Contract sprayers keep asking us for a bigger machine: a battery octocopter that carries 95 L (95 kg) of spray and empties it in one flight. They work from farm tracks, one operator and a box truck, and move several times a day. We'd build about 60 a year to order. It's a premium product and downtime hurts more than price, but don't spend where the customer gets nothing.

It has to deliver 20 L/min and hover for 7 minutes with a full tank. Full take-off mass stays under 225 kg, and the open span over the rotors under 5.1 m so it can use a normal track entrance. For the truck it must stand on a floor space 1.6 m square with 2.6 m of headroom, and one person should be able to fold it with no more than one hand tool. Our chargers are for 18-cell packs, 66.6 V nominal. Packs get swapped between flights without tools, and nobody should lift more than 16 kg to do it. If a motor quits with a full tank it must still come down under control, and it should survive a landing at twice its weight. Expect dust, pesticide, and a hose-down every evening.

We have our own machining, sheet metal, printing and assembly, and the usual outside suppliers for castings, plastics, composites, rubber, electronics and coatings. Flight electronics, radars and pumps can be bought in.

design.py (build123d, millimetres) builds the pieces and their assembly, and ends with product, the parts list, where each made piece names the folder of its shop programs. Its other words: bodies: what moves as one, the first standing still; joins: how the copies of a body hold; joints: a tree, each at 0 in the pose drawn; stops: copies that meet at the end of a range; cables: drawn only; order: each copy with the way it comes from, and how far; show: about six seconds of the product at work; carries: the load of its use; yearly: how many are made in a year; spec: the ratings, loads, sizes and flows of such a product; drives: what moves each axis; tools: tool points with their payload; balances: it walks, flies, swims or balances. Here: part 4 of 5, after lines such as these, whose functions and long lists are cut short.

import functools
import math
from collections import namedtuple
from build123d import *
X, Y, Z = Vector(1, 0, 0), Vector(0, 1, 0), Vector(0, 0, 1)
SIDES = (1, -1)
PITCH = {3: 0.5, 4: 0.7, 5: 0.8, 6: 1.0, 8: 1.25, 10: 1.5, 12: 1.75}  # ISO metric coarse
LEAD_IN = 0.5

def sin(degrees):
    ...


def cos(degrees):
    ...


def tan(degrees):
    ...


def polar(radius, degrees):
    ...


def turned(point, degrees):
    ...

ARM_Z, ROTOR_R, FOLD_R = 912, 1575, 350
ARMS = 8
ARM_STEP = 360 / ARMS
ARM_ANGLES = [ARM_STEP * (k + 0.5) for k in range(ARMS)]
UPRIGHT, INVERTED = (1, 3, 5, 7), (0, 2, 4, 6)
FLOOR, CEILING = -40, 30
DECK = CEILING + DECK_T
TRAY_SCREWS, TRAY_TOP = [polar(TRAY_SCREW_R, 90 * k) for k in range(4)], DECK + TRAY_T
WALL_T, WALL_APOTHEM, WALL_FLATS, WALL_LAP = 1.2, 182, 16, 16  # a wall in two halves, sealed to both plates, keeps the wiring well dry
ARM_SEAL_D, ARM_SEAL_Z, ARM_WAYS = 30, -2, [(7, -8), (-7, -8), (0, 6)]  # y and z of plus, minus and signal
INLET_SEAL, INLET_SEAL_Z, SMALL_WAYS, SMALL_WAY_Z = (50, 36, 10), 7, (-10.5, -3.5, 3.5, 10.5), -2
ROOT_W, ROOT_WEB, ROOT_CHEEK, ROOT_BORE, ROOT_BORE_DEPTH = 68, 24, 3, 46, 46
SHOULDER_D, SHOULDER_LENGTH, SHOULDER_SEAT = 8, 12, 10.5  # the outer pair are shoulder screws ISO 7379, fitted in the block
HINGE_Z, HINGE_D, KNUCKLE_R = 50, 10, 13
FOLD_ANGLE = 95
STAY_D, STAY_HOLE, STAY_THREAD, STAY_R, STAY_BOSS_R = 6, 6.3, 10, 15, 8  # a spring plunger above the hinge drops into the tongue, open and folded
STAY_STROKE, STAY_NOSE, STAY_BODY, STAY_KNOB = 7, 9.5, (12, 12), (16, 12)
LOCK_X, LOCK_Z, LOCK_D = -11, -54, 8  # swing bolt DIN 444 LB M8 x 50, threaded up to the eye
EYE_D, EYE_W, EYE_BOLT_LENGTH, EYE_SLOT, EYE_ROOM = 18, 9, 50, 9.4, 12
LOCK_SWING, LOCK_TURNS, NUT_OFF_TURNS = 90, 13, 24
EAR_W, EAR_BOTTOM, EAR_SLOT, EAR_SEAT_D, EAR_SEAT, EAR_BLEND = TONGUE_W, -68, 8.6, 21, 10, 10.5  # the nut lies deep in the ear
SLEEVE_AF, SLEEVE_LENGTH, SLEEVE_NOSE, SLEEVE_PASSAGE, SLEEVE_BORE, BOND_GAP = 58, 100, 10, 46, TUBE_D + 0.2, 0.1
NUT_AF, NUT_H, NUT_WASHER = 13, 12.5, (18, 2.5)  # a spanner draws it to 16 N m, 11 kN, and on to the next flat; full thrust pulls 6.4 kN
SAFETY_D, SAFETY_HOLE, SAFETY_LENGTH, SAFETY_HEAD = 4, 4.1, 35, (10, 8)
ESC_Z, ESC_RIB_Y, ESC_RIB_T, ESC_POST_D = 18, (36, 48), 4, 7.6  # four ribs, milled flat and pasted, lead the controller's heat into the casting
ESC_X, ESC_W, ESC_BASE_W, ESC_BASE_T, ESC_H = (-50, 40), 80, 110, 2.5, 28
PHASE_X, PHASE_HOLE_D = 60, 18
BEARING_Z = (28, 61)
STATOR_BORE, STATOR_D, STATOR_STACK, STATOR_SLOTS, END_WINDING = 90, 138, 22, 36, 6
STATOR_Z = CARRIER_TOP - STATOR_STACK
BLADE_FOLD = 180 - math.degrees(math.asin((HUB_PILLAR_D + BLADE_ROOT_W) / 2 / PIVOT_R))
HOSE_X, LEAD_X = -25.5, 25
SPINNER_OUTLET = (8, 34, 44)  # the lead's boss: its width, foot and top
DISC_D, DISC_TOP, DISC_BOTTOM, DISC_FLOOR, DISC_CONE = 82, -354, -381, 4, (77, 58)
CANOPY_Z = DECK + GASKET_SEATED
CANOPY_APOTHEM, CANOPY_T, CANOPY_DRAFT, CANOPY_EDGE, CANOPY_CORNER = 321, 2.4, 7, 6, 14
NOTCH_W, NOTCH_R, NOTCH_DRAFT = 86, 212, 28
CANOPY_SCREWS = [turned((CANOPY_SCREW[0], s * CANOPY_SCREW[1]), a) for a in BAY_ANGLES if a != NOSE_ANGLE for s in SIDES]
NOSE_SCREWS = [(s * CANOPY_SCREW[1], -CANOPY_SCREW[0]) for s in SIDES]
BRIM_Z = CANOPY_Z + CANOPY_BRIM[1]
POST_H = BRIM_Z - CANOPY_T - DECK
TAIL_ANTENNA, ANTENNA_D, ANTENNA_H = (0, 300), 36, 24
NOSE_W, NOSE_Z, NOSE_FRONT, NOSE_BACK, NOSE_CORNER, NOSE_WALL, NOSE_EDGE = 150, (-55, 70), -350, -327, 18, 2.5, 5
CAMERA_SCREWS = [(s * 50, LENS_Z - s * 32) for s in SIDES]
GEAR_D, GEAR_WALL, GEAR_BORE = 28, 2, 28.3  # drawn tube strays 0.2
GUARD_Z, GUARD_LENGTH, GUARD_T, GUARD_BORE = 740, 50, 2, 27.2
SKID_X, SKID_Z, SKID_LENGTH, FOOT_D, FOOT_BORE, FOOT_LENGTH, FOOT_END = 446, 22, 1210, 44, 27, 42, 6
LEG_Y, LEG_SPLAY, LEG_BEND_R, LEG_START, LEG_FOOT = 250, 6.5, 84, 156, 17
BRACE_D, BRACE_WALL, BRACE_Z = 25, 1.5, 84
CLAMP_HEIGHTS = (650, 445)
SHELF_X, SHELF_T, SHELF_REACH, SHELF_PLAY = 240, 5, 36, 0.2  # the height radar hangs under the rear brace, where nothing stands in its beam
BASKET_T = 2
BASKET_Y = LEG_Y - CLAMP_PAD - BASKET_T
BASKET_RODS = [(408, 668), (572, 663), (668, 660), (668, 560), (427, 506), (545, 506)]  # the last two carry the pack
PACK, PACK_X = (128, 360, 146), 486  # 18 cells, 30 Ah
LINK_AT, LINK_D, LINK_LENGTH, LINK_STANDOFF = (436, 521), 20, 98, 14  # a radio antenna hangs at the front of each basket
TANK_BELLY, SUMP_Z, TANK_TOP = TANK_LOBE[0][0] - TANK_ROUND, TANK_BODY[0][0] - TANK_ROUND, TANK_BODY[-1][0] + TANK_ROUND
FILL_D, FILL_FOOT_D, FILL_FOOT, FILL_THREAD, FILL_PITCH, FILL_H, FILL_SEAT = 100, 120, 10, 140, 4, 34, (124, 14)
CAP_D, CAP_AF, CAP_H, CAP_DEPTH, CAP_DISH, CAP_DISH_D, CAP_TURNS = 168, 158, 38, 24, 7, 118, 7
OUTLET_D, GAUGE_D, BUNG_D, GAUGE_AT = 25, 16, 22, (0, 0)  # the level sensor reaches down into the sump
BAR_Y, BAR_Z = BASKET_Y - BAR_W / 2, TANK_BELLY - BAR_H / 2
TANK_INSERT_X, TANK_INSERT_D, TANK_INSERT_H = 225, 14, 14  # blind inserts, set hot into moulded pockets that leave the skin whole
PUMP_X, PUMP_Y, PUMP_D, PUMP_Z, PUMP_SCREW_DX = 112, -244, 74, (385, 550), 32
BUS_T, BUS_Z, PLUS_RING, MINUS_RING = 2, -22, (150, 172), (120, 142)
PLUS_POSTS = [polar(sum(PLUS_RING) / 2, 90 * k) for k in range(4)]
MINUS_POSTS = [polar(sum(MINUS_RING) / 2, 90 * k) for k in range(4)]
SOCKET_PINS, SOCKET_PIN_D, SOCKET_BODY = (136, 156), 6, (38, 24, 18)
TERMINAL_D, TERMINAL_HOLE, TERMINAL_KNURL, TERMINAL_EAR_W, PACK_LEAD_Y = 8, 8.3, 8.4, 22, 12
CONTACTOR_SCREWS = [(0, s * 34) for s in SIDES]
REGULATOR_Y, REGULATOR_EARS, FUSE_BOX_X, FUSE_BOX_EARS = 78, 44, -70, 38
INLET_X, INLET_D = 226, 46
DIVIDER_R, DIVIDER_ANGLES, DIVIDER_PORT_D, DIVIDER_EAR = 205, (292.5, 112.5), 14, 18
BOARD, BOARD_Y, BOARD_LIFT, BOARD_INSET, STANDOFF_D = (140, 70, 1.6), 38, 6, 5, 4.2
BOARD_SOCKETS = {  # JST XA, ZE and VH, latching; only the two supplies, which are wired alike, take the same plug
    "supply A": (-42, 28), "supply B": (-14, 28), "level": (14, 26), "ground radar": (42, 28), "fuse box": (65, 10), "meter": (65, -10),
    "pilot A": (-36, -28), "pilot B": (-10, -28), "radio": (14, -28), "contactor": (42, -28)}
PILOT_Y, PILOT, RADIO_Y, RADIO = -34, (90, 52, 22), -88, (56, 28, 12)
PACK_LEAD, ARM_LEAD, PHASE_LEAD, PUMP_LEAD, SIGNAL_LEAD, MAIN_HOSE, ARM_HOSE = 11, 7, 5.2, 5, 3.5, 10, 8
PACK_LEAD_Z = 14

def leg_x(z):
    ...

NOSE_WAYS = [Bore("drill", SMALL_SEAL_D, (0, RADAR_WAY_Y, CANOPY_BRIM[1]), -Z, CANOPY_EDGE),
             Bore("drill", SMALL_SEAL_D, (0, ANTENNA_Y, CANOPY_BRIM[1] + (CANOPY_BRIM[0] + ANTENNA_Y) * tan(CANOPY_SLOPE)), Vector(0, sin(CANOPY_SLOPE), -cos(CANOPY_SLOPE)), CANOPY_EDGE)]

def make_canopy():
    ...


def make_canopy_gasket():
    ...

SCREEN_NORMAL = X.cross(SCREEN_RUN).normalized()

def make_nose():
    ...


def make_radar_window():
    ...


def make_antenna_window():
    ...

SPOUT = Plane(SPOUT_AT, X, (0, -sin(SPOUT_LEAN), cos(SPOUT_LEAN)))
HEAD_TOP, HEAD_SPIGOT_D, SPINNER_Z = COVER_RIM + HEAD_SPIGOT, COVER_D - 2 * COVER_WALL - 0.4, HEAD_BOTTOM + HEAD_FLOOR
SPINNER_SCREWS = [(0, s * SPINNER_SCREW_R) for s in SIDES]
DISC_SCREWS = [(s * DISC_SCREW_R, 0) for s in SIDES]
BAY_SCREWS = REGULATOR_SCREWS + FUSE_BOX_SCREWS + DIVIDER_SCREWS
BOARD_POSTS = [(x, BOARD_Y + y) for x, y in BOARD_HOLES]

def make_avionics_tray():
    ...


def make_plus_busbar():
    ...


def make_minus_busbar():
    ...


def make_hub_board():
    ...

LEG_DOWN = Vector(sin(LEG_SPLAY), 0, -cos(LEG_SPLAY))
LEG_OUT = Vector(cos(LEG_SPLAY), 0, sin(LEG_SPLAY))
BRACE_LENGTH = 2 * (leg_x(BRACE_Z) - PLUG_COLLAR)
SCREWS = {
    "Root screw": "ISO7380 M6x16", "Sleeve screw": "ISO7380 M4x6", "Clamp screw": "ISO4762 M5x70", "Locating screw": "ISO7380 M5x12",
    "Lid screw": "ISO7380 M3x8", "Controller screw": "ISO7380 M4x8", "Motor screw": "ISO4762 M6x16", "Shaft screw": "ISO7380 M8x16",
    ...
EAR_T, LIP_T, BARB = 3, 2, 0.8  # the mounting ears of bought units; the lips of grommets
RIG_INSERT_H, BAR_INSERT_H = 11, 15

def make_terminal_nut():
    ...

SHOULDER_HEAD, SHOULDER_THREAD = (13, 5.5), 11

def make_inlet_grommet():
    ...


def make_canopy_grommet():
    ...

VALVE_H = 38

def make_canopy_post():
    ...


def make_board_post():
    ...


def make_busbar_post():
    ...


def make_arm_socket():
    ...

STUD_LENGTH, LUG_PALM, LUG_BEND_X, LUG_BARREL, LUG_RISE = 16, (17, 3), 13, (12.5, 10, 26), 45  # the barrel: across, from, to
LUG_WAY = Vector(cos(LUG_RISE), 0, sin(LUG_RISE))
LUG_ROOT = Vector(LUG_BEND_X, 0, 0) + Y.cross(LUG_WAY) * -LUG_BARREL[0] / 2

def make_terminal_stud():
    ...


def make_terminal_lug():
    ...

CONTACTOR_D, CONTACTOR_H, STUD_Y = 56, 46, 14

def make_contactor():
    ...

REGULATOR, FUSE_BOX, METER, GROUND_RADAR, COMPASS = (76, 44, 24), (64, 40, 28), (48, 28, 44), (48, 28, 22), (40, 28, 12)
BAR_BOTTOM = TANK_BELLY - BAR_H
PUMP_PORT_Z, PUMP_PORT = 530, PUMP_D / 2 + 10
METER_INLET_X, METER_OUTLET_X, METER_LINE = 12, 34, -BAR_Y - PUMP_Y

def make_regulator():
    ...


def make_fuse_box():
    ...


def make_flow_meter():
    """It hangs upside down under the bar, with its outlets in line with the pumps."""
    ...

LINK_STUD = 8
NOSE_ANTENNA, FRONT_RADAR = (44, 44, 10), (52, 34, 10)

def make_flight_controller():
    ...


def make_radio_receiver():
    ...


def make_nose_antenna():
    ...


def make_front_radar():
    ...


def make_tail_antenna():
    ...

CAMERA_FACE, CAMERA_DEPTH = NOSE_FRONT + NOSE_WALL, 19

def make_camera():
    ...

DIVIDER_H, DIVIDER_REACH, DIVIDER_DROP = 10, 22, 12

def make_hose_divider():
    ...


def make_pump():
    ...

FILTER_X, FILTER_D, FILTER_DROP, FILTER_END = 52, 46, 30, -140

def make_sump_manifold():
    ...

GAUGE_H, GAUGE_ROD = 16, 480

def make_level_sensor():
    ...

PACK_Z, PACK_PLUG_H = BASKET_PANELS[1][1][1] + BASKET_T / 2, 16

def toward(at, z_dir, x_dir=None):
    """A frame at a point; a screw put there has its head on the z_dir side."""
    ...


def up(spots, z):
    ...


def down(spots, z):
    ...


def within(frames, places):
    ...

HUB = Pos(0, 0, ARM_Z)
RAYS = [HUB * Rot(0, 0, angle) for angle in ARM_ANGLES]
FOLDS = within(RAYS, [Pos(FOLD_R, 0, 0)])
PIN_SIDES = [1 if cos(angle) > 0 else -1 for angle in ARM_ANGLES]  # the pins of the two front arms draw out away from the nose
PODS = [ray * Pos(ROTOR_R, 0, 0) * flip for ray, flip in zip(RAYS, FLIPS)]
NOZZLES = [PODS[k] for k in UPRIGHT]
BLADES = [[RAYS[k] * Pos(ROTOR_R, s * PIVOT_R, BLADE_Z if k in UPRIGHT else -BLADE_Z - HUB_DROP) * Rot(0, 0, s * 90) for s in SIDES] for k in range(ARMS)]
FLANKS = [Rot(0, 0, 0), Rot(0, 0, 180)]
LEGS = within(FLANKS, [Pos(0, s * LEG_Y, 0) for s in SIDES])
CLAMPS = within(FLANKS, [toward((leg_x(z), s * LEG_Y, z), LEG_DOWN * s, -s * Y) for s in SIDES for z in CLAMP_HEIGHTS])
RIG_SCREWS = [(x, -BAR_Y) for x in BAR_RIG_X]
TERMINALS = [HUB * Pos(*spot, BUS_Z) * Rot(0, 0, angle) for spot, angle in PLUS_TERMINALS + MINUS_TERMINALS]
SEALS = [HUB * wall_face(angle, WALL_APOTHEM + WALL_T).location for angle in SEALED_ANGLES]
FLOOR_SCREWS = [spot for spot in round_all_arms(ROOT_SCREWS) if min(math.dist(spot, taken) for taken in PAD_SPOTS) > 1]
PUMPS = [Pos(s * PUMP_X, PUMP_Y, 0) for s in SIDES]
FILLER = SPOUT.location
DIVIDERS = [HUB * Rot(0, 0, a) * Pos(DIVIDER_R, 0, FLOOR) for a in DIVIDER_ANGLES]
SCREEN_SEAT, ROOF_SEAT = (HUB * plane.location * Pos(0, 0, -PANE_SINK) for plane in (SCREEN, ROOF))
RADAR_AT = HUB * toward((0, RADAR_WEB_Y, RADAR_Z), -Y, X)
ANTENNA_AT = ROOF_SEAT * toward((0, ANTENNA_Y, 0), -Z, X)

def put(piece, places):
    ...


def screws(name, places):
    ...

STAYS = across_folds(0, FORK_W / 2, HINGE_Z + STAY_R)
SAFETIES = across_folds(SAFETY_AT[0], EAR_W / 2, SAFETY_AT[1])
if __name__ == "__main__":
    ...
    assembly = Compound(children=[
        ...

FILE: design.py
        Pos(*GAUGE_AT, TANK_TOP + LIP_T) * make_level_sensor(),  # Level sensor-1
        Pos(0, 0, SUMP_Z) * make_sump_manifold(),  # Sump manifold-1
        *put(make_pump(), PUMPS),  # Pump
        toward((0, -BAR_Y, BAR_BOTTOM), -Z, X) * make_flow_meter(),  # Flow meter-1
        *screws("Rig screw", down(RIG_SCREWS, BAR_BOTTOM - EAR_T)),  # Rig screw
        *put(make_busbar_post(), within([HUB], up(PLUS_POSTS + MINUS_POSTS, FLOOR))),  # Busbar post
        HUB * Pos(0, 0, BUS_Z) * make_plus_busbar(),  # Plus busbar-1
        HUB * Pos(0, 0, BUS_Z) * make_minus_busbar(),  # Minus busbar-1
        *screws("Busbar screw", within([HUB], up(PLUS_POSTS + MINUS_POSTS, BUS_Z + BUS_T))),  # Busbar screw
        *put(make_terminal_stud(), TERMINALS),  # Terminal stud
        *put(make_terminal_lug(), within(TERMINALS, [Pos(0, 0, BUS_T)])),  # Terminal lug
        *put(make_terminal_nut(), within(TERMINALS, [Pos(0, 0, BUS_T + LUG_PALM[1])])),  # Terminal nut
        *put(make_arm_socket(), within(RAYS, [Pos(0, 0, BUS_Z + BUS_T)])),  # Arm socket
        HUB * Pos(0, 0, FLOOR) * make_contactor(),  # Contactor-1
        *screws("Contactor screw", within([HUB], up(CONTACTOR_SCREWS, FLOOR + EAR_T))),  # Contactor screw
        *put(make_regulator(), within([HUB], up([(0, s * REGULATOR_Y) for s in SIDES], FLOOR))),  # Regulator
        HUB * Pos(FUSE_BOX_X, 0, FLOOR) * Rot(0, 0, 90) * make_fuse_box(),  # Fuse box-1
        *put(make_hose_divider(), DIVIDERS),  # Hose divider
        *screws("Bay screw", within([HUB], up(BAY_SCREWS, FLOOR + EAR_T))),  # Bay screw
        *put(make_inlet_grommet(), within([HUB], up([(s * INLET_X, 0) for s in SIDES], FLOOR))),  # Inlet grommet
        HUB * Pos(0, 0, DECK) * make_avionics_tray(),  # Avionics tray-1
        *screws("Tray screw", within([HUB], up(TRAY_SCREWS, TRAY_TOP))),  # Tray screw
        *put(make_board_post(), within([HUB], up(BOARD_POSTS, DECK))),  # Board post
        HUB * Pos(0, BOARD_Y, TRAY_TOP + BOARD_LIFT) * make_hub_board(),  # Hub board-1
        *screws("Board screw", within([HUB], up(BOARD_POSTS, TRAY_TOP + BOARD_LIFT + BOARD[2]))),  # Board screw
        HUB * Pos(0, PILOT_Y, TRAY_TOP) * make_flight_controller(),  # Flight controller-1
        HUB * Pos(0, RADIO_Y, TRAY_TOP) * make_radio_receiver(),  # Radio receiver-1
        *put(make_canopy_post(), within([HUB], up(CANOPY_SCREWS, DECK))),  # Canopy post
        HUB * Pos(0, 0, DECK) * make_canopy_gasket(),  # Canopy gasket-1
        HUB * Pos(0, 0, CANOPY_Z) * make_canopy(),  # Canopy-1
        *screws("Canopy screw", within([HUB], up(CANOPY_SCREWS, BRIM_Z))),  # Canopy screw
        *put(make_canopy_grommet(), [HUB * Pos(0, 0, CANOPY_Z) * toward(way.at, -way.along) for way in NOSE_WAYS]),  # Canopy grommet
        HUB * Pos(*TAIL_ANTENNA, BRIM_Z) * make_tail_antenna(),  # Tail antenna-1
        HUB * make_nose(),  # Nose-1
        *screws("Nose screw", within([HUB], down(NOSE_SCREWS, BRIM_Z - CANOPY_T))),  # Nose screw
        HUB * make_camera(),  # Camera-1
        *screws("Camera screw", within([HUB], [toward((x, NOSE_FRONT, z), -Y) for x, z in CAMERA_SCREWS])),  # Camera screw
        SCREEN_SEAT * make_radar_window(),  # Radar window-1
        RADAR_AT * make_front_radar(),  # Front radar-1
        ROOF_SEAT * make_antenna_window(),  # Antenna window-1
        ANTENNA_AT * make_nose_antenna(),  # Nose antenna-1
    ])


# ---- The product

BLACK, PAINT, ANODISED, GREY = "#1d1d1f plastic", "#1d1d1f paint", "#1d1d1f anodised", "#8f9194 plastic"
AL7075, AL6061, STAINLESS = "aluminium 7075-T6", "aluminium 6061-T6", "stainless steel 304"
BRIGHT_SCREWS = ("Canopy screw", "Camera screw", "Tee screw", "Root screw", "Cap screw", "Stalk screw")
MADE = {
    "Lower plate": (AL7075, ANODISED), "Upper plate": (AL7075, ANODISED), "Side panel": (AL6061, ANODISED), "Root block": (AL7075, ANODISED),
    "Arm sleeve": (AL7075, ANODISED), "Hinge pin": ("alloy steel 42CrMo4", "zinc steel"), "Well wall": ("aluminium 5052-H32", ANODISED), "Tube liner": (AL6061, ANODISED),
    "Pod housing": ("aluminium A380", PAINT), "Clamp shoe": (AL6061, ANODISED), "Pod lid": ("ASA", BLACK), "Nozzle lid": ("PA6-GF30", BLACK),
    "Stator carrier": (AL6061, ANODISED), "Bearing spacer": (AL7075, "aluminium"), "Rotor shaft": ("alloy steel 42CrMo4", "zinc steel"),
    "Rotor bell": (AL6061, ANODISED), "Rotor hub": (AL7075, ANODISED), "Hub plate": (AL7075, ANODISED), "Pivot bush": ("stainless steel 303", "stainless steel"),
    "Friction washer": ("acetal (POM)", BLACK), "Upper blade": ("PA6-GF30", "#2e2e30 plastic"), "Lower blade": ("PA6-GF30", "#2e2e30 plastic"),
    "Nozzle stalk": (AL6061, ANODISED), "Atomiser cover": ("PA6-GF30", "#2e2e30 plastic"), "Atomiser head": (AL6061, "aluminium"), "Spray disc": ("acetal (POM)", BLACK),
    "Leg socket": (AL7075, ANODISED), "Leg": (AL6061, ANODISED), "Leg clamp": (AL6061, ANODISED), "Cross brace": (AL6061, ANODISED), "Brace plug": (AL6061, ANODISED),
    "Skid tee": (AL6061, "aluminium"), "Skid": (AL6061, ANODISED), "Basket end": (AL6061, ANODISED), "Wide panel": (AL6061, ANODISED), "Narrow panel": (AL6061, ANODISED),
    "Basket rod": (AL6061, ANODISED), "Tank": ("HDPE", "#d4d5d6 plastic"), "Tank bar": (AL6061, ANODISED), "Filler neck": ("HDPE", "#d4d5d6 plastic"),
    "Fill cap": ("PP", BLACK), "Cap seal": ("foam", "black rubber"),  # closed-cell EPDM
    "Plus busbar": ("copper", "#a8322a paint"), "Minus busbar": ("copper", PAINT),
    "Hub board": ("FR4", "green"), "Canopy gasket": ("foam", "black rubber"), "Canopy": ("ASA", GREY), "Nose": ("PA12", GREY),
    "Radar window": ("acrylic", "#38393c plastic"), "Antenna window": ("acrylic", "#38393c plastic"),
    "Lock pin": ("alloy steel 42CrMo4", "zinc steel"), "Avionics tray": (AL6061, ANODISED), "Hanging hub": (AL7075, ANODISED), "Sensor shelf": ("PA12", BLACK),
    "Upper core": ("PA6-GF30", "#2e2e30 plastic"), "Lower core": ("PA6-GF30", "#2e2e30 plastic")}


def thread(male, d, start, along, length, pitch=None):
    return {"male": male, "d": d, "pitch": pitch or PITCH[d], "from": list(start), "to": list(Vector(start) + along * length)}


def unit(name, grams, finish=BLACK, **more):
    return {"bought": name, "grams": grams, "finish": finish, **more}


def post_threads(d, height, stud):
    return [thread(True, d, (0, 0, 0), -Z, stud), thread(False, d, (0, 0, height), -Z, min(9, height - 1))]


MOTOR = "frameless outrunner motor 138 x 22, 36 slots, 42 poles, 45 rpm/V, 75 V 170 A peak"
ATOMISER = "sealed brushless atomiser motor with driver, 75 V 500 W, 15000 rpm"
PLUNGER = "stainless index plunger 6, M10, stroke 7, spring 8 to 18 N"
BOUGHT = {
    **{name: {"bought": f"{size} A2" if name in ("Nose screw", "Cap screw", "Stalk screw", "Shelf screw") else f"{size} A2 patch-locked", "material": STAINLESS,
              "finish": "stainless steel" if name in BRIGHT_SCREWS else "blackened steel"} for name, size in SCREWS.items()},
    **{name: {"bought": size, "material": STAINLESS, "finish": "stainless steel"} for name, size in (
        ("Stalk nut", "ISO10511 M4"), ("Shelf nut", "ISO10511 M4"), ("Antenna nut", "ISO4035 M6"), ("Hinge clip", "DIN6799 8"), ("Lock clip", "DIN6799 6"), ("Board post", "STANDOFF M3x8"))},
    **{name: {"bought": size, "material": "stainless steel 420", "finish": "stainless steel"} for name, size in (
        ("Leg nut", "CLINCH M6"), ("Post nut", "CLINCH M6"), ("Contactor nut", "CLINCH M5"), ("Bay nut", "CLINCH M4"), ("Deck nut", "CLINCH M4"))},
    "Bar nut": unit("small-head rivet nut M6", 4, "stainless steel", material=STAINLESS, threads=[thread(False, 6, (0, 0, 0), Z, BAR_INSERT_H)]),
    "Rig nut": unit("small-head rivet nut M4", 1, "stainless steel", material=STAINLESS, threads=[thread(False, 4, (0, 0, 0), Z, RIG_INSERT_H)]),
    "Disc spring": unit("disc spring DIN 2093 C 25 x 12.2 x 0.7, 1.6 free, 500 N at 1.1", 2, "stainless steel", material="stainless spring steel 301"),
    "Arm tube": unit("roll-wrapped carbon fibre tube 50 h9 x 47, twill outside, cut to 1120 and drilled by its maker", 400, "#232325 plastic"),
    "Root bolt": unit("shoulder screw ISO 7379 8 x 12, M6, A2 patch-locked", 12, "stainless steel", material=STAINLESS,
                      threads=[thread(True, 6, (0, 0, -SHOULDER_LENGTH), -Z, SHOULDER_THREAD)]),
    "Lock nut": unit("high hexagon nut M8, class 10, with captive conical washer 18, zinc flake", 13, "blackened steel", material="bolt steel 23MnB4",
                     threads=[thread(False, LOCK_D, (0, 0, 0), Z, NUT_H)]),
    "Safety pin": unit("quick-release pin with spring ball, 4 x 35", 6, "blackened steel", material="stainless steel 420"),
    "Stay body": unit(PLUNGER, 12, "blackened steel", material="stainless steel 303", threads=[thread(True, STAY_THREAD, (0, 0, 0), -Z, STAY_NOSE)]),
    "Stay pin": unit(PLUNGER, 9, "blackened steel", material="stainless steel 420"),
    "Bearing inner ring": {"bought": "BEARING 6004"}, "Bearing outer ring": {"bought": "BEARING 6004"},
    "Shaft washer": unit("large washer ISO 7093 M8", 6, "stainless steel", material=STAINLESS),
    "Tank washer": unit("extra large washer ISO 7094 M6", 5, "blackened steel", material=STAINLESS),
    "Swing bolt": unit("eye bolt DIN 444 LB M8 x 50, 8.8", 27, "zinc steel", material="bolt steel 23MnB4", threads=[thread(True, LOCK_D, (EYE_BOLT_LENGTH, 0, 0), -X, EYE_BOLT_LENGTH - EYE_D / 2 - 3 * PITCH[LOCK_D])]),
    "Hinge bush": unit("flanged plain bush 10 x 12 x 12, PTFE-lined bronze", 4, "bronze", material="phosphor bronze"),
    "Stator": unit(MOTOR, 1050, "copper", material="electrical steel M270-35A"),
    "Magnet ring": unit(MOTOR, 420, "steel", material="mild steel S235"),
    "Motor controller": unit("potted field-oriented motor controller, 18S 80 V, 100 A, 200 A peak, PWM input, fused 10 A nozzle output", 300),
    "Lead grommet": unit("rubber grommet 18 x 3.5, bore 12", 1, "black rubber", material="rubber EPDM"),
    "Inlet grommet": unit("rubber grommet 46 x 2.5, bore 40", 5, "black rubber", material="rubber EPDM"),
    "Arm seal": unit("split cable entry seal 30, IP65, for 2 x 7 and 1 x 3.5", 5, "black rubber", material="rubber EPDM"),
    "Inlet seal": unit("split cable entry seal 50 x 36, IP65, for 2 x 11, 1 x 5 and 3 x 3.5", 10, "black rubber", material="rubber EPDM"),
    "Deck grommet": unit("rubber grommet 10 x 3, bore 3.5", 1, "black rubber", material="rubber EPDM"),
    "Canopy grommet": unit("rubber grommet 10 x 2.4, bore 3.5", 1, "black rubber", material="rubber EPDM"),
    "Leg guard": unit("rubber sleeve for tube 28, 2 x 50", 11, "black rubber", material="rubber EPDM"),
    "Atomiser motor": unit(ATOMISER, 160, threads=[thread(False, 3, (*spot, SPINNER_Z), Z, 6) for spot in SPINNER_SCREWS]),
    "Atomiser spindle": unit(ATOMISER, 50, "aluminium", threads=[thread(False, 3, (*spot, DISC_BOTTOM + DISC_FLOOR), Z, 7) for spot in DISC_SCREWS]),
    "Check valve": unit("anti-drip check valve M8 to 8 mm hose, 0.3 bar", 8, material="acetal (POM)", threads=[thread(True, 8, (0, 0, 0), -Z, 7)]),
    "Skid foot": unit("rubber tube ferrule 28", 35, "black rubber", material="rubber EPDM"),
    "Battery": unit("lithium polymer battery pack 18S 66.6 V 30 Ah, 12 C, in a hard case with handle and locating studs, with protection board, 600 A fuse, thermistor and anti-spark plug", 14000),
    "Battery strap": unit("hook-and-loop battery strap 20 x 700", 16, "black fabric", material="fabric"),
    "Tank insert": unit("blind knurled heat-set insert M6 for polyethylene, 14 x 14", 14, "stainless steel", material=STAINLESS, threads=[thread(False, 6, (0, 0, 0), Z, TANK_INSERT_H - 2)]),
    "Fill strainer": unit("basket strainer 100, 30 mesh", 45, "white plastic", material="PP"),
    "Cap vent": unit("breather valve M12", 4, "white plastic", material="PP", threads=[thread(True, 12, (0, 0, 0), -Z, 7)]),
    "Level sensor": unit("float level sensor, 480 rod, 5 V", 80),
    "Sensor bung": unit("rubber tank bung 22 x 3 for a stem of 16", 2, "black rubber", material="rubber FKM"),
    "Sump manifold": unit("spin-weld tank outlet 25 with drain and two 50 mesh filters", 260, material="HDPE"),
    "Pump": unit("self-priming brushless pump with driver, 18S 75 V 200 W, 12 L/min at 2.5 bar", 720, "#4c4d50 plastic"),
    "Flow meter": unit("two-channel electromagnetic flow meter, 12 V 2 W, pulse outputs", 130),
    "Ground radar": unit("sealed 24 GHz height radar, 12 V 2 W, CAN, terminated", 80),
    "Compass": unit("sealed compass, 5 V 0.3 W, CAN, terminated", 20),
    "Link antenna": unit("dipole antenna 2.4 and 5.8 GHz, 20 x 108, with bulkhead stud M6", 25, threads=[thread(True, 6, (0, 0, 0), Y, LINK_STUD)]),
    "Terminal stud": unit("knurled self-clinching busbar stud M8 x 16, tinned", 9, "zinc steel", material="phosphor bronze",
                          threads=[thread(True, TERMINAL_D, (0, 0, STUD_LENGTH), -Z, STUD_LENGTH - BUS_T - 1)]),
    "Terminal lug": unit("crimp lug 35 mm2, M8, 45 degrees, tinned", 16, "zinc steel", material="copper"),
    "Terminal nut": unit("serrated flange nut DIN 6923 M8 A2", 7, "stainless steel", material=STAINLESS, threads=[thread(False, TERMINAL_D, (0, 0, 0), Z, 8)]),
    "Busbar post": unit("insulating standoff M6 x 18, male-female", 8, "#a8322a plastic", material="PBT-GF30 V0", threads=post_threads(6, BUS_Z - FLOOR, 7)),
    "Canopy post": unit("hexagon standoff M4 x 28, male-female", 3, "aluminium", material=AL6061, threads=post_threads(4, POST_H, 6)),
    "Arm socket": unit("keyed two-pole power connector, 150 A, solder pins, with its plug", 28, "#e0a800 plastic", material="brass C360"),
    "Contactor": unit("sealed latching DC contactor 600 A 100 V, closing and opening coils 12 V 2 A, pulsed", 400),
    "Regulator": unit("potted DC-DC regulator 40-90 V to 12 V 8 A", 130, "aluminium"),
    "Fuse box": unit("fuse and precharge unit 80 V: relay, 47 ohm resistor, five 10 A fuses, 1:31 dividers for pack and busbar voltage", 90),
    "Hose divider": unit("push-in tee 10 to 2 x 8, panel mount", 14, material="acetal (POM)"),
    "Flight controller": unit("flight controller with inertial unit and RTK receiver, two 5 V inputs, 5 W, eight motor outputs, two battery sense inputs, current-limited ports, on foam tape", 120, "aluminium"),
    "Radio receiver": unit("radio and video link receiver, two antenna ports, 12 V 3 W, with a current-limited camera port", 35),
    "Tail antenna": unit("helical GNSS antenna 36", 20), "Nose antenna": unit("GNSS patch antenna 44", 35),
    "Front radar": unit("77 GHz obstacle radar, 5 V 2 W", 40),
    "Camera": unit("sealed forward camera with lamp ring, 12 V 4 W", 110, threads=[thread(False, 3, (x, CAMERA_FACE, z), Y, 8) for x, z in CAMERA_SCREWS])}
PIECES = {**{name: {"folder": name.lower().replace(" ", "_"), "material": material, "finish": finish} for name, (material, finish) in MADE.items()}, **BOUGHT}
PIECES["Filler neck"]["threads"] = [thread(True, FILL_THREAD, (0, 0, FILL_H), -Z, FILL_H - FILL_FOOT, FILL_PITCH)]
PIECES["Fill cap"]["threads"] = [thread(False, FILL_THREAD, (0, 0, 0), Z, CAP_DEPTH - 2 * FILL_PITCH, FILL_PITCH)]


def one(name, k=0):
    return f"{name}-{k + 1}"


def batch(name, each, k=0):
    """The k-th set of so many copies."""
    return [one(name, k * each + n) for n in range(each)]


def point(frame, *local):
    return (frame * Pos(*local)).position


def heading(frame, *local):
    return point(frame, *local) - frame.position


def xyz(vector):
    return [round(value, 4) for value in vector]


def step(copies, way=Z, travel=60):
    return {"put": [copies] if isinstance(copies, str) else copies, "from": xyz(way), "travel": travel}


def first(copy):
    return {"put": [copy]}


def group(name, steps, way=Z, travel=60):
    """Builds a group on the bench and puts it in."""
    return [{"group": name, "steps": steps}, step("@" + name, way, travel)]


def hinge(name, on, frame, at, axis, **more):
    return {"name": name, "type": "hinge", "on": on, "moves": name, "at": xyz(point(frame, *at)), "axis": xyz(heading(frame, *axis)), **more}


def cable(d, finish, *runs):
    """A lead along runs of (body, frame, corners); a corner is bent at the least radius, or at its fourth number."""
    way = [(body, point(frame, *corner[:3]), (*corner, BEND_RADIUS * d)[3]) for body, frame, corners in runs for corner in corners]
    legs = [b[1] - a[1] for a, b in zip(way, way[1:])]
    through = [[way[0][0], xyz(way[0][1]), xyz(legs[0].normalized())]]
    for (body, corner, radius), into, out in zip(way[1:], legs, legs[1:]):
        reach = radius * tan(into.get_angle(out) / 2)
        if reach > d / 4:
            through.append([body, xyz(corner - into.normalized() * reach), xyz(into.normalized())])
        through.append([body, xyz(corner + out.normalized() * reach), xyz(out.normalized())])
    return {"d": d, "finish": finish, "through": through + [[way[-1][0], xyz(way[-1][1]), xyz(legs[-1].normalized())]]}


ROTOR_RATED, ROTOR_PEAK, ROTOR_RPM, THRUST = 21, 35, 2300, 540  # N m at 100 A and 165 A; the thrust that an arm is built for, in N
DISC_RATED, DISC_PEAK, DISC_RPM = 0.3, 0.5, 15000  # 6 L/min take 0.26 N m at full speed
PAYLOAD_KG, TANK_HEAD = 95, 0.05  # the tank is vented and bears only its liquid's head, in bar
LOCK_OPEN, SAFETY_OUT = 360 * LOCK_TURNS, SAFETY_LENGTH + 1
ARM_NUMBERS = range(1, ARMS + 1)
bodies, joins, joints, stops, drives = {"frame": []}, [], [], [], []


def blades_of(k):
    return batch("Upper blade" if k in UPRIGHT else "Lower blade", 2, k // 2)


def cores_of(k):
    return batch("Upper core" if k in UPRIGHT else "Lower core", 2, k // 2)


def lid_of(k):
    return one("Nozzle lid" if k in UPRIGHT else "Pod lid", k // 2)


def hub_of(k):
    return one("Rotor hub" if k in UPRIGHT else "Hanging hub", k // 2)


def hub_screws_of(k):
    return batch("Hub screw" if k in UPRIGHT else "Long hub screw", 4, k // 2)


def stowed(n):
    """Both blades of a rotor lie back along their arm."""
    return {f"blade {n}a": 90, f"blade {n}b": -90}


for k, n in enumerate(ARM_NUMBERS):
    arm, rotor, bolt, nut, stay, safety = (f"{name} {n}" for name in ("arm", "rotor", "lock bolt", "lock nut", "stay pin", "safety pin"))
    bodies[arm] = [lid_of(k)] + [copy for name, each in (
        ("Arm sleeve", 1), ("Hinge bush", 2), ("Sleeve screw", 4), ("Arm tube", 1), ("Tube liner", 1), ("Pod housing", 1), ("Clamp shoe", 1), ("Clamp screw", 4),
        ("Locating screw", 1), ("Lid screw", 4), ("Motor controller", 1), ("Controller screw", 4), ("Lead grommet", 1), ("Stator carrier", 1), ("Motor screw", 4),
        ("Stator", 1), ("Bearing outer ring", 2)) for copy in batch(name, each, k)]
    bodies[rotor] = [hub_of(k), *hub_screws_of(k)] + [copy for name, each in (
        ("Rotor shaft", 1), ("Bearing inner ring", 2), ("Bearing spacer", 1), ("Shaft washer", 1), ("Shaft screw", 1), ("Rotor bell", 1), ("Magnet ring", 1),
        ("Hub plate", 1), ("Pivot bush", 2), ("Friction washer", 4), ("Disc spring", 2), ("Blade screw", 2)) for copy in batch(name, each, k)]
    bodies[bolt], bodies[nut], bodies[stay], bodies[safety] = ([one(name, k)] for name in ("Swing bolt", "Lock nut", "Stay pin", "Safety pin"))
    joins += [[copy, one(host, k), how] for name, each, host, how in (
        ("Arm tube", 1, "Arm sleeve", "glue"), ("Tube liner", 1, "Arm tube", "glue"), ("Hinge bush", 2, "Arm sleeve", "press"), ("Lock clip", 1, "Lock pin", "snap"),
        ("Hinge clip", 1, "Hinge pin", "snap"), ("Stator", 1, "Stator carrier", "glue"), ("Bearing inner ring", 2, "Rotor shaft", "press"),
        ("Bearing outer ring", 2, "Stator carrier", "glue"), ("Magnet ring", 1, "Rotor bell", "glue"), ("Lead grommet", 1, "Pod housing", "snap")) for copy in batch(name, each, k)]
    joins.append([one("Arm seal", k), one("Well wall", (k + 2) // 4 % 2), "snap"])
    joins += [[one("Arm socket", k), one(bar), "solder"] for bar in ("Plus busbar", "Minus busbar")]
    unlocked = {safety: SAFETY_OUT, nut: LOCK_OPEN}
    joints += [
        hinge(bolt, "frame", FOLDS[k], (LOCK_X, 0, LOCK_Z), (0, 1, 0), range=[0, LOCK_SWING], after=unlocked, holds_by=[one("Lock nut", k), one("Arm sleeve", k)]),
        hinge(nut, bolt, FOLDS[k], (EAR_SEAT, 0, LOCK_Z), (1, 0, 0), type="screw", pitch=PITCH[LOCK_D], range=[0, 360 * NUT_OFF_TURNS], comes_out=True, after={safety: SAFETY_OUT}),
        hinge(stay, "frame", STAYS[k], (0, 0, 0), (0, 0, 1), type="slide", range=[0, STAY_STROKE]),
        hinge(arm, "frame", FOLDS[k], (0, 0, HINGE_Z), (0, -1, 0), range=[0, FOLD_ANGLE], after={**unlocked, bolt: LOCK_SWING, stay: STAY_STROKE, **stowed(n)},
              holds_by=[one("Lock nut", k), one("Arm sleeve", k)]),  # when open; the stay pin springs in and holds it folded
        hinge(safety, arm, SAFETIES[k], (0, 0, 0), (0, 0, 1), type="slide", range=[0, SAFETY_OUT], comes_out=True),
        hinge(rotor, arm, PODS[k], (0, 0, BEARING_Z[1]), (0, 0, 1))]
    stops += [{"joint": arm, "at": at, "between": [one("Arm sleeve", k), one("Root block", k)]} for at in (0, FOLD_ANGLE)]
    stops += [{"joint": joint, "at": at, "between": [one(name, k), one(other, k)]} for joint, at, name, other in (
        (bolt, LOCK_SWING, "Swing bolt", "Root block"), (stay, 0, "Stay pin", "Stay body"), (safety, 0, "Safety pin", "Arm sleeve"))]
    drives.append({"joint": rotor, "by": [one("Stator", k), one("Magnet ring", k)], "rated": ROTOR_RATED, "peak": ROTOR_PEAK, "speed": 6 * ROTOR_RPM})
    for name, copy, core, place, washer in zip(stowed(n), blades_of(k), cores_of(k), BLADES[k], batch("Friction washer", 4, k)[::1 if k in UPRIGHT else -1]):
        bodies[name] = [copy, core]
        joins.append([copy, core, "overmould"])
        joints.append(hinge(name, rotor, place, (0, 0, 0), (0, 0, 1), range=[-BLADE_FOLD, BLADE_FOLD], holds_by=[washer, copy]))
        stops += [{"joint": name, "at": s * BLADE_FOLD, "between": [copy, hub_of(k)]} for s in SIDES]

for j, k in enumerate(UPRIGHT):
    arm, disc, small = f"arm {k + 1}", f"disc {j + 1}", batch("Atomiser screw", 6, j)
    bodies[arm] += [one(name, j) for name in ("Nozzle stalk", "Atomiser cover", "Atomiser head", "Atomiser motor", "Check valve")] + small[:2] + small[4:]
    bodies[arm] += batch("Stalk screw", 2, j) + batch("Stalk nut", 2, j)
    bodies[disc] = [one("Atomiser spindle", j), one("Spray disc", j), *small[2:4]]
    joints.append(hinge(disc, arm, PODS[k], (0, 0, SPINNER_Z), (0, 0, 1)))
    drives.append({"joint": disc, "by": [one("Atomiser motor", j), one("Atomiser spindle", j)], "rated": DISC_RATED, "peak": DISC_PEAK, "speed": 6 * DISC_RPM})

bodies["fill cap"] = ["Fill cap-1", "Cap seal-1", "Cap vent-1", "Cap screw-1"]
joints.append(hinge("fill cap", "frame", FILLER, (0, 0, FILL_H), (0, 0, 1), type="screw", pitch=FILL_PITCH, range=[0, 360 * CAP_TURNS], comes_out=True))
joins += [[one(a), one(b), how] for a, b, how in (
    ("Filler neck", "Tank", "weld"), ("Sump manifold", "Tank", "weld"), ("Sensor bung", "Tank", "snap"), ("Level sensor", "Sensor bung", "press"),
    ("Cap seal", "Fill cap", "press"), ("Fill strainer", "Filler neck", "rests"), ("Canopy gasket", "Upper plate", "glue"), ("Tail antenna", "Canopy", "glue"),
    ("Radar window", "Nose", "glue"), ("Antenna window", "Nose", "glue"), ("Front radar", "Nose", "glue"), ("Nose antenna", "Antenna window", "glue"),
    ("Deck grommet", "Upper plate", "snap"), ("Sensor shelf", "Cross brace", "clamp"),
    ("Flight controller", "Avionics tray", "glue"), ("Radio receiver", "Avionics tray", "glue"))]  # these two sit on double-sided foam tape
LOWER_NUTS = batch("Post nut", 8) + batch("Contactor nut", 2) + batch("Bay nut", len(BAY_SCREWS))
DECK_NUTS = batch("Deck nut", len(CANOPY_SCREWS + TRAY_SCREWS))
for copies, host, how in ((LOWER_NUTS + batch("Leg nut", 8), "Lower plate-1", "press"), (DECK_NUTS, "Upper plate-1", "press"), (batch("Board post", 4), "Avionics tray-1", "press"),
                          (batch("Inlet grommet", 2), "Lower plate-1", "snap"), (batch("Tank insert", 4), "Tank-1", "press"),
                          (batch("Well wall", 2), "Lower plate-1", "glue"), (batch("Well wall", 2), "Upper plate-1", "glue"), (["Well wall-2"], "Well wall-1", "glue"),  # polyurethane sealant
                          (["Inlet seal-1"], "Well wall-1", "snap"), (["Inlet seal-2"], "Well wall-2", "snap"), (batch("Canopy grommet", 2), "Canopy-1", "snap"),
                          (batch("Terminal stud", 2), "Plus busbar-1", "press"), (batch("Terminal stud", 2, 1), "Minus busbar-1", "press"),
                          (batch("Bar nut", 2), "Tank bar-1", "crimp"), (batch("Bar nut", 2, 1) + batch("Rig nut", 6), "Tank bar-2", "crimp")):
    joins += [[copy, host, how] for copy in copies]
for k in range(4):
    joins += [[one("Skid foot", k), one("Skid", k // 2), "press"], [one("Brace plug", k), one("Cross brace", (k + k // 2) % 2), "glue"],
              [one("Leg", k), one("Leg socket", k), "glue"], [one("Leg guard", k), one("Leg", k), "press"], *([copy, one("Leg", k), "clamp"] for copy in batch("Leg clamp", 2, k)),
              [one("Battery strap", k), one("Battery", k // 2), "tie"]]  # closed by hook and loop round the pack and its two rods


# ---- Order of assembly

def motor_steps(k):
    top = heading(PODS[k], 0, 0, 1)
    low, high = zip(batch("Bearing outer ring", 2, k), batch("Bearing inner ring", 2, k))
    washers = batch("Friction washer", 4, k)
    blades = [line for name, core, skin in zip(stowed(k + 1), cores_of(k), blades_of(k)) for line in group(name, [first(core), step(skin, top, 40)], top, 40)]
    return [first(one("Stator carrier", k)), step(one("Stator", k), top, 35), step(list(high), top, 20), step(one("Rotor shaft", k), top),
            step(one("Bearing spacer", k), -top, 40), step(list(low), -top, 20), step(one("Shaft washer", k), -top, 10), step(one("Shaft screw", k), -top, 25),
            *group(f"bell {k + 1}", [first(one("Rotor bell", k)), step(one("Magnet ring", k), -top, 40)], top),
            step(hub_of(k), top, 20), step(batch("Pivot bush", 2, k), top, 20), step(washers[:2], top, 20),
            *blades, step(washers[2:], top, 10),
            step(batch("Disc spring", 2, k), top, 10), step(one("Hub plate", k), top, 10), step(hub_screws_of(k) + batch("Blade screw", 2, k), top, 65)]

def atomiser_steps(j):
    across, small = heading(NOZZLES[j], 0, 1, 0), batch("Atomiser screw", 6, j)
    return [first(one("Atomiser head", j)), step([one("Atomiser motor", j), one("Atomiser spindle", j)]), step(small[:2], -Z, 15), step(one("Spray disc", j), -Z, 30),
            step(small[2:4], -Z, 15), step(one("Check valve", j), Z, 20), step(one("Atomiser cover", j)), step(small[4], across, 15), step(small[5], -across, 15),
            step(one("Nozzle stalk", j), Z, 40), step(one("Stalk screw", 2 * j), across, 45), step(one("Stalk nut", 2 * j), -across, 10)]


def arm_steps(k):
    out, across, top = heading(RAYS[k], 1, 0, 0), heading(RAYS[k], 0, 1, 0), heading(PODS[k], 0, 0, 1)
    pod = [first(one("Pod housing", k)), step(one("Lead grommet", k), top, 15), *group(f"motor {k + 1}", motor_steps(k), top, 40), step(batch("Motor screw", 4, k), -top, 90),
           step(one("Motor controller", k), -top), step(batch("Controller screw", 4, k), -top)]
    steps = [first(one("Arm sleeve", k)), *(step(copy, s * across, 20) for copy, s in zip(batch("Hinge bush", 2, k), SIDES)), step(one("Arm tube", k), out, 100),
             step(one("Tube liner", k), out, 80),
             *(step(batch("Sleeve screw", 2, 2 * k + n), s * across, 15) for n, s in enumerate(SIDES)),
             *group(f"pod {k + 1}", pod, out, 80), step(one("Clamp shoe", k), -top, 40), step(batch("Clamp screw", 4, k), top, 80),
             step(lid_of(k), -top, 15), step(batch("Lid screw", 4, k) + [one("Locating screw", k)], -top, 20)]
    if k in UPRIGHT:
        steps += [*group(f"atomiser {k // 2 + 1}", atomiser_steps(k // 2), -Z, 40), step(one("Stalk screw", k), across, 45), step(one("Stalk nut", k), -across, 10)]
    side = PIN_SIDES[k] * across
    return [*group(f"boom {k + 1}", steps, out, 70), step(one("Hinge pin", k), side, 70), step(one("Hinge clip", k), Z, 25),
            step([one("Stay body", k), one("Stay pin", k)], side, 25), step(one("Lock nut", k), out, 40), step(one("Safety pin", k), side, 40)]


def basket_steps(k):
    back, ends, screws_here = heading(FLANKS[k], 0, 1, 0), batch("Basket end", 2, k), batch("Rod screw", 2 * len(BASKET_RODS), k)
    return [first(ends[0]), step(batch("Basket rod", len(BASKET_RODS), k), -back, 20), step(screws_here[:len(BASKET_RODS)], back, 20),
            step(batch("Wide panel", 2, k) + batch("Narrow panel", 2, k), -back, 20), step(ends[1], -back, 20), step(screws_here[len(BASKET_RODS):], -back, 20),
            step(one("Link antenna", k), -Y, 20), step(one("Antenna nut", k), Y, 15)]


ROOT_SCREW_COPIES = batch("Root screw", 2 * ARMS + len(FLOOR_SCREWS))
order = [first("Lower plate-1"), step(LOWER_NUTS, -Z, 10), step(batch("Leg nut", 8), Z, 10)]
for k in range(ARMS):
    order += group(f"root {k + 1}", [first(one("Root block", k)), step(one("Swing bolt", k), heading(RAYS[k], 1, 0, 0), 30),
                                     step(one("Lock pin", k), heading(RAYS[k], 0, PIN_SIDES[k], 0), 40), step(one("Lock clip", k), -Z, 25)], Z, 50)
order.append(step(ROOT_SCREW_COPIES[2 * ARMS:] + batch("Root bolt", 2 * ARMS, 1), -Z, 30))
for k, leg in enumerate(LEGS):
    order += group(f"leg {k + 1}", [first(one("Leg", k)), step(one("Leg socket", k), heading(leg, -1, 0, 0), 100),
                                    step(one("Leg guard", k), heading(leg, *LEG_DOWN), GUARD_Z)], -Z, 20)
order += [step(batch("Leg bolt", 8) + batch("Pad screw", 8), -Z),
          step(batch("Busbar post", 8) + batch("Inlet grommet", 2) + batch("Hose divider", 2) + batch("Regulator", 2) + ["Contactor-1", "Fuse box-1"], Z, 30),
          step(batch("Contactor screw", 2) + batch("Bay screw", len(BAY_SCREWS)), Z, 70),
          *group("busbars", [first("Plus busbar-1"), step(batch("Terminal stud", 2), -Z, 20), step(batch("Arm socket", ARMS), Z, 10),
                             *group("minus ring", [first("Minus busbar-1"), step(batch("Terminal stud", 2, 1), -Z, 20)], -Z, 30)]),
          step(batch("Busbar screw", 8)), step(batch("Terminal lug", 4), Z, 20), step(batch("Terminal nut", 4), Z, 20)]
for n in range(2):
    seals = [(one("Arm seal", k), SEALS[k]) for k in range(ARMS) if (k + 2) // 4 % 2 == n] + [(one("Inlet seal", n), SEALS[ARMS + n])]
    order += group(f"wall {n + 1}", [first(one("Well wall", n)), *(step(copy, heading(place, 0, 0, 1), 10) for copy, place in seals)], Z, 80)
order += [step(batch("Side panel", ARMS), Z, 80), *group("deck", [first("Upper plate-1"), step(DECK_NUTS, -Z, 10), step("Deck grommet-1", Z, 10)]),
          step(ROOT_SCREW_COPIES[:2 * ARMS] + batch("Root bolt", 2 * ARMS), Z, 30)]
for k, leg in enumerate(LEGS):
    order.append(step(batch("Leg clamp", 2, k), heading(leg, *LEG_DOWN), CLAMP_HEIGHTS[0]))
    order.append(step(batch("Pinch screw", 2, k), heading(CLAMPS[2 * k], 0, 1, 0), 25))
for k, flank in enumerate(FLANKS):
    order += group(f"basket {k + 1}", basket_steps(k), heading(flank, 1, 0, 0), 120)
    order += [step(batch("Basket screw", 2, n), heading(CLAMPS[2 * n], 1, 0, 0), 20) for n in (2 * k, 2 * k + 1)]
order += group("spray rig", [
    first("Tank-1"), step(batch("Tank insert", 4), -Z, 25), step("Sump manifold-1", -Z, 20), step("Sensor bung-1", Z, 15), step("Level sensor-1", Z, GAUGE_ROD + 10),
    step("Filler neck-1", SPOUT.z_dir, 20), step("Fill strainer-1", SPOUT.z_dir, 80),
    *group("cap", [first("Fill cap-1"), step("Cap seal-1", -SPOUT.z_dir, 30), step("Cap vent-1", SPOUT.z_dir, 20), step("Cap screw-1", -SPOUT.y_dir, 15)], SPOUT.z_dir, 30),
    step(batch("Tank bar", 2), -Z, 20), step(batch("Bar nut", 2), Y, 20), step(batch("Bar nut", 2, 1), -Y, 20), step(batch("Rig nut", len(RIG_SCREWS)) + batch("Tank washer", 4), -Z, 50),
    step(batch("Tank screw", 4), -Z, 50), step(batch("Pump", 2) + ["Flow meter-1"], -Z, 20),
    step(batch("Rig screw", len(RIG_SCREWS)), -Z, 15)], -Z, TANK_TOP + 20)
for k, s in enumerate(SIDES):
    order.append(step(batch("Bar bolt", 2, k), s * Y, 15))
    shelf = [*group("shelf", [first("Sensor shelf-1"), step("Ground radar-1", -Z, 10), step("Compass-1", Z, 10), step(batch("Shelf screw", 2), Z, 25),
                              step(batch("Shelf nut", 2), -Z, 15)], X, BRACE_LENGTH / 2), step("Shelf screw-3", Z, 25), step("Shelf nut-3", -Z, 15)] if s > 0 else []
    order += group(f"brace {k + 1}", [first(one("Cross brace", k)), *shelf, step(one("Brace plug", k), X, 35), step(one("Brace plug", 3 - k), -X, 35)], -Z, BRACE_Z)
for k, flank in enumerate(FLANKS):
    out, along = heading(flank, *LEG_OUT), heading(flank, 0, 1, 0)
    order += [step(batch("Brace screw", 2, k), out, 50), step(batch("Skid tee", 2, k), heading(flank, *LEG_DOWN), 35), step(one("Skid", k), along, SKID_LENGTH),
              *(step(batch("Tee screw", 2, 4 * k + n), (-1) ** n * out, 15) for n in range(4)), *(step(copy, -s * along, 45) for copy, s in zip(batch("Skid foot", 2, k), SIDES))]
for k in range(ARMS):
    order += arm_steps(k)
order += [*group("avionics", [first("Avionics tray-1"), step(batch("Board post", 4), -Z, 15), step(["Hub board-1", "Flight controller-1", "Radio receiver-1"], Z, 30),
                              step(batch("Board screw", 4), Z, 30)]),
          step(batch("Tray screw", 4) + batch("Canopy post", len(CANOPY_SCREWS)) + ["Canopy gasket-1"], Z, 40)]
order += group("hood", [first("Canopy-1"), step(["Tail antenna-1", *batch("Canopy grommet", 2)], Z, 20), *group("nose", [
    first("Nose-1"), step("Camera-1", Y, 30), step(batch("Camera screw", 2), -Y, 15),
    step("Front radar-1", -Y, 70), step("Radar window-1", SCREEN_NORMAL, 20),
    *group("antenna pane", [first("Antenna window-1"), step("Nose antenna-1", -Z, 10)], Z, 20)], Z, 140), step(batch("Nose screw", 2), -Z, 40)], Z, 140)
order.append(step(batch("Canopy screw", len(CANOPY_SCREWS)), Z, 20))
order += [{"put": [one("Battery", k)], "path": [[0, 0, 180], xyz(heading(flank, 280, 0, 0))]} for k, flank in enumerate(FLANKS)]
order.append({"put": batch("Battery strap", 4), "in_place": "tied"})


# Pack rail, 66.6 V: 400 A in hover with a full tank, 580 A at the take-off rating, 1100 A for seconds. Two fused packs, 35 mm2 leads, the contactor,
#   and two M8 terminals on each busbar. Each arm socket feeds its motor controller by two 10 mm2 leads; three 6 mm2 phase leads reach the stator, and
#   the controller's fused output feeds the atomiser motor, 7 A. Small lugs, hose clips, cable ties and signal plugs are left off
# The contactor latches, and stays as it is if a coil, a plug, a rail or a chip fails. The pilot's radio command stops all drives by its opening coil,
#   which needs both the hub board's chip and the flight controller's own permit line.
# Pump rail, 66.6 V, 6 A: the fuse box, one four-core lead with the speed signal to each pump. The fuse box also precharges the busbars, and has a
#   fuse for each regulator; its short 4 mm2 feed from the contactor's live stud stays inside the well.
# Pack gauge: a three-core lead takes the pack's and the busbars' voltage, divided in the fuse box, to the flight controller, which warns and lands
#   on a low pack, and has the contactor closed only after the precharge.
# 12 V rails A and B, 4 A each: a regulator each. Diodes on the hub board join them for the precharge relay, the flow meter, the ground radar and
#   the radio with its camera, each behind a fuse of its own. The contactor's coils take their pulses from rail B.
# 5 V rails A and B, 3 A each: a converter on each 12 V rail feeds one input of the flight controller, which takes 1.6 A from either, with the front
#   radar, the compass and the antennas on its ports. The board's chip and the fused level sensor are fed from both.
# Throttle: each motor controller has its own lead to its own output of the flight controller. The motors have no brakes and no encoders.
# CAN: one line from the flight controller past the hub board to the ground radar, and one to the compass; each is terminated at both ends.
# At each fold the lines run in one braided sleeve, which is tied in the tube and pushes them back into their loops
BEND_RADIUS = 3.3  # in diameters
POWER_LOOP, SIGNAL_LOOP, HOSE_LOOP = 33, 21, 38  # radii; a fold draws 60, 49 and 77 out of them, and leaves each over three diameters
RED, DARK, NATURAL = "#8e1f1a rubber", "black rubber", "#d4d5d6 plastic"
WORLD = Location()
WELL_R, LOOP_R, BAY_LEVEL, DECK_LEVEL, LOOM_LEVEL, TOP_LEVEL = 135, 224, 4, 47, 71, 79
PLUG_Z = TRAY_TOP + BOARD_LIFT + BOARD[2] + 1
PILOT_TOP, RADIO_TOP, BUS_TOP = TRAY_TOP + PILOT[2], TRAY_TOP + RADIO[2], BUS_Z + BUS_T
FUSE_TOP, TANK_OVER, WAIST_X, SMALL_X = FLOOR + FUSE_BOX[2], TANK_TOP + 20, 302, INLET_X - 13


def in_hub(*corners):
    return "frame", HUB, corners


def on_gear(*corners):
    return "frame", WORLD, corners


def drop_to(x, y, z, level=LOOM_LEVEL):
    return [(x, y, level), (x, y, z)]


def rise_from(x, y, z, level=LOOM_LEVEL):
    return drop_to(x, y, z, level)[::-1]


def board_plug(name, level=LOOM_LEVEL):
    return drop_to(BOARD_SOCKETS[name][0], BOARD_SOCKETS[name][1] + BOARD_Y, PLUG_Z, level)


def through_fold(k, y, z):
    """Through the root block and the sleeve, and on along the tube."""
    return [("frame", FOLDS[k], [(-ROOT_WEB, y, z)]), (f"arm {k + 1}", FOLDS[k], [(ROOT_WEB, y, z), (SLEEVE_LENGTH, y, z)])]


def service_loop(middle, radius, start, way, z0, z1):
    """A whole turn round the middle, rising from z0 to z1; it is met at the angle start, and pays out by tightening when the arm folds."""
    corners = [Vector(middle) + Vector(turned((radius + LEAD_IN, way * (radius + LEAD_IN)), start + way * 90 * n)) for n in range(4)]
    return [(corner.X, corner.Y, z0 + (z1 - z0) * n / 3, radius) for n, corner in enumerate(corners)]


def up_the_waist(y0, y1, z0, z1, x=WAIST_X - 12):
    """Along the hopper and up the tank's right side."""
    return [(x, y0, z0), (x, y1, z0), (x, y1, z1)]


def into_well(side, way, level):
    """Over the tank, up through an inlet and in through this way of its seal."""
    y = side * SMALL_WAYS[way]
    return on_gear((side * SMALL_X, y, level)), in_hub((side * SMALL_X, y, SMALL_WAY_Z))


def up_the_well(side, way, level=TOP_LEVEL):
    """From an inlet seal to above the tray, clear of its spoke and of the pack's leads."""
    y = side * SMALL_WAYS[way]
    return [(side * (WALL_APOTHEM - 8), y, SMALL_WAY_Z), *rise_from(side * (WELL_R + 30 - 5 * way), 34 + 6 * way, SMALL_WAY_Z, level)]


def from_lug(k):
    """Out of a terminal's lug and up to the level of the contactor's studs."""
    root = LUG_ROOT + Z * BUS_T
    return "frame", TERMINALS[k], [tuple(root + LUG_WAY * reach) for reach in (LUG_BARREL[2] - 2, (PACK_LEAD_Z - BUS_Z - root.Z) / LUG_WAY.Z)]


def pilot_plug(x, y, level=LOOM_LEVEL):
    return drop_to(x, PILOT_Y + y, PILOT_TOP, level)


cables = []
for k, angle in enumerate(ARM_ANGLES):
    arm, esc, outside = f"arm {k + 1}", ROTOR_R + ESC_X[0], WALL_APOTHEM + WALL_T + LIP_T
    socket = sum(SOCKET_PINS) / 2 + SOCKET_BODY[0] / 2
    for s, (y, z), finish in zip(SIDES, ARM_WAYS, (RED, DARK)):
        loop = service_loop((LOOP_R, y + s * (POWER_LOOP + LEAD_IN)), POWER_LOOP, -s * 90, s, z, 7)
        cables.append(cable(ARM_LEAD, finish, ("frame", RAYS[k], [(socket, y, z), *loop]), *through_fold(k, s * 9, 9), (arm, RAYS[k], [(esc - 100, s * 9, 2), (esc, s * 9, 2)])))
    y, z = ARM_WAYS[2]
    cables.append(cable(SIGNAL_LEAD, DARK, in_hub(*pilot_plug(40 * cos(angle), 22 * sin(angle))[::-1]),
                        ("frame", RAYS[k], [*drop_to(WELL_R, y, z), (outside + 4, y, z), (LOOP_R - 14, y, 16), *service_loop((LOOP_R, SIGNAL_LOOP + LEAD_IN), SIGNAL_LOOP, -90, 1, 16, 23)]),
                        *through_fold(k, 0, 17), (arm, RAYS[k], [(esc - 100, 0, 7), (esc, 0, 7)])))
    for x, y in (polar(3, 120 * n) for n in range(3)):
        level = 3 - 2 * x
        cables.append(cable(PHASE_LEAD, DARK, (arm, PODS[k], [(ESC_X[1], y, level), (PHASE_X + x, y, level), (PHASE_X + x, y, STATOR_Z - END_WINDING)])))
for j, k in enumerate(UPRIGHT):
    arm, divider, side, low = f"arm {k + 1}", DIVIDERS[1 - j // 2], (-1, 1)[j % 2], FLOOR + DIVIDER_H
    bay, meet = RAYS[k] * Rot(0, 0, -side * ARM_STEP / 2), DIVIDER_R / cos(ARM_STEP / 2)
    cables.append(cable(ARM_HOSE, DARK, ("frame", divider, [(0, side * DIVIDER_REACH, DIVIDER_H)]),
                        ("frame", bay, [(meet, -side * 9, low), *service_loop((meet + HOSE_LOOP + LEAD_IN, 0), HOSE_LOOP, 180, -side, low, low + 10), (meet, side * 9, low + 10)]),
                        ("frame", RAYS[k], [(DIVIDER_R, 0, low + 10), (LOOP_R + POWER_LOOP, 0, low + 10), (FOLD_R - 2 * ROOT_WEB, 0, -2)]),
                        *through_fold(k, 0, -2), (arm, PODS[k], [(-200, 0, -13), (-72, 0, -13), (HOSE_X, 0, -36), (HOSE_X, 0, HEAD_TOP + VALVE_H)])))
    cables.append(cable(PUMP_LEAD, DARK, (arm, PODS[k], drop_to(LEAD_X, 0, SPINNER_Z + SPINNER_OUTLET[2], ESC_Z - ESC_H))))
for n, (s, divider) in enumerate(zip(SIDES, DIVIDERS)):
    plug_x, plug_z, port = s * (PACK_X - 32), PACK_Z + PACK[2] + PACK_PLUG_H, point(divider, 0, 0, -DIVIDER_DROP)
    body, frame, lug = from_lug(2 + n)
    for y, end in ((PACK_LEAD_Y, in_hub((s * 3.5, PACK_LEAD_Y, PACK_LEAD_Z))), (-PACK_LEAD_Y, (body, frame, lug[::-1]))):
        cables.append(cable(PACK_LEAD, DARK, on_gear((plug_x, y, plug_z), (plug_x, y, plug_z + 60), (s * INLET_X, y, TANK_OVER + 8)), in_hub((s * INLET_X, y, PACK_LEAD_Z)), end))
    cables.append(cable(PACK_LEAD, RED, from_lug(n), in_hub((s * 3, -STUD_Y - 2.5, PACK_LEAD_Z))))
    inlet = (s * METER_INLET_X, PUMP_Y)
    cables.append(cable(MAIN_HOSE, DARK, on_gear((s * FILTER_X, FILTER_END, SUMP_Z - FILTER_DROP), (s * FILTER_X, PUMP_Y, SUMP_Z - FILTER_DROP), (*inlet, PUMP_Z[0] + 40),
                                                 (*inlet, BAR_BOTTOM - METER[2]))))
    cables.append(cable(MAIN_HOSE, DARK, on_gear((s * METER_OUTLET_X, PUMP_Y, PUMP_PORT_Z), (s * (PUMP_X - PUMP_PORT), PUMP_Y, PUMP_PORT_Z))))
    cables.append(cable(MAIN_HOSE, NATURAL, on_gear((s * (PUMP_X + PUMP_PORT), PUMP_Y, PUMP_PORT_Z), (s * WAIST_X, PUMP_Y, PUMP_PORT_Z), (s * WAIST_X, -s * 70, PUMP_PORT_Z),
                                                    (s * WAIST_X, -s * 70, TANK_OVER), (port.X, port.Y, TANK_OVER - 1), tuple(port))))
    level, back = PUMP_PORT_Z - 25 + s * 4, PUMP_Y + PUMP_D / 2
    to_fuse = [(150, SMALL_WAYS[0], SMALL_WAY_Z), (100, 8, SMALL_WAY_Z), (40, 44, BAY_LEVEL), (-30, 44, BAY_LEVEL + 2)] if s > 0 else [(-130, -SMALL_WAYS[0], SMALL_WAY_Z), (-110, 0, BAY_LEVEL + 2)]
    cables.append(cable(PUMP_LEAD, DARK, on_gear((s * PUMP_X, back, level), (s * PUMP_X, back + 20, level), *up_the_waist(back + 20, -s * 45, level, TANK_OVER),
                                                 *([(-PUMP_X, 45, TANK_OVER)] if s < 0 else [])),
                        *into_well(s, 0, TANK_OVER), in_hub(*to_fuse, *drop_to(FUSE_BOX_X + s * 10, 12 * s + 12, FUSE_TOP, BAY_LEVEL + 2))))
    x, z = s * LINK_AT[0], LINK_AT[1]
    cables.append(cable(SIGNAL_LEAD, DARK, on_gear((x, LINK_STUD - BASKET_Y - BASKET_T, z), (x, -PACK[1] / 2 - 20, z), (x, -PACK[1] / 2 - 20, plug_z + 30), (plug_x, -26, plug_z + 56),
                                                   (s * WAIST_X, -26, TANK_OVER + 22)), *into_well(s, 1, TANK_OVER + 30),
                        in_hub(*up_the_well(s, 1), *drop_to(s * 22, RADIO_Y, RADIO_TOP, TOP_LEVEL))))
METER_LEAD = (METER[1] / 2 - BAR_Y, PUMP_PORT_Z - 8)
cables.append(cable(SIGNAL_LEAD, DARK, on_gear((0, *METER_LEAD), (0, METER_LEAD[0] + 13, METER_LEAD[1]), *up_the_waist(METER_LEAD[0] + 13, -30, METER_LEAD[1], TANK_OVER - 10),
                                               (-PUMP_X, -30, TANK_OVER - 10)), *into_well(-1, 3, TANK_OVER - 10), in_hub(*up_the_well(-1, 3), *board_plug("meter", TOP_LEVEL))))
cables.append(cable(SIGNAL_LEAD, DARK, on_gear((-20, GAUGE_AT[1], TANK_TOP + 8), (-60, GAUGE_AT[1], TANK_TOP + 8), (-150, 20, TANK_OVER + 16)), *into_well(-1, 2, TANK_OVER + 16),
                    in_hub(*up_the_well(-1, 2), *board_plug("level", TOP_LEVEL))))
for way, s, size, plug in ((2, -1, GROUND_RADAR, board_plug("ground radar", TOP_LEVEL)), (3, 1, COMPASS, pilot_plug(24, 0, TOP_LEVEL))):
    y, z, beside = LEG_Y + SHELF_REACH, BRACE_Z + s * (SHELF_T + size[2]) / 2, LEG_Y + 6 * s
    leg = [(leg_x(height) - GEAR_D / 2 - 8, beside, height) for height in (BRACE_Z + 60, PUMP_PORT_Z - 40)]
    cables.append(cable(SIGNAL_LEAD, DARK, on_gear((SHELF_X + 10, y + size[1] / 2, z), (SHELF_X + 10, y + size[1] / 2 + 14, z), (SHELF_X + 70, y + size[1] / 2 + 14, z),
                                                   (SHELF_X + 120, beside + 14, BRACE_Z + 20), *leg, *up_the_waist(160, 92 + 5 * s, PUMP_PORT_Z, TANK_OVER + 12, WAIST_X)),
                        *into_well(1, way, TANK_OVER + 12), in_hub(*up_the_well(1, way), *plug)))


def up_to_board(name, angle):
    return [*rise_from(*polar(WELL_R, angle), BAY_LEVEL, TOP_LEVEL), *board_plug(name, TOP_LEVEL)]


def along_the_deck(x, y):
    """From the nose or the tail to above the well."""
    return [(x, math.copysign(NOTCH_R - 12, y), DECK_LEVEL), (x, math.copysign(WELL_R, y), TOP_LEVEL + 4)]


ANTENNA_BACK, ANTENNA_WAY = point(HUB.inverse() * ANTENNA_AT, 0, 0, NOSE_ANTENNA[2]), Vector(NOSE_WAYS[1].at) + Z * CANOPY_Z
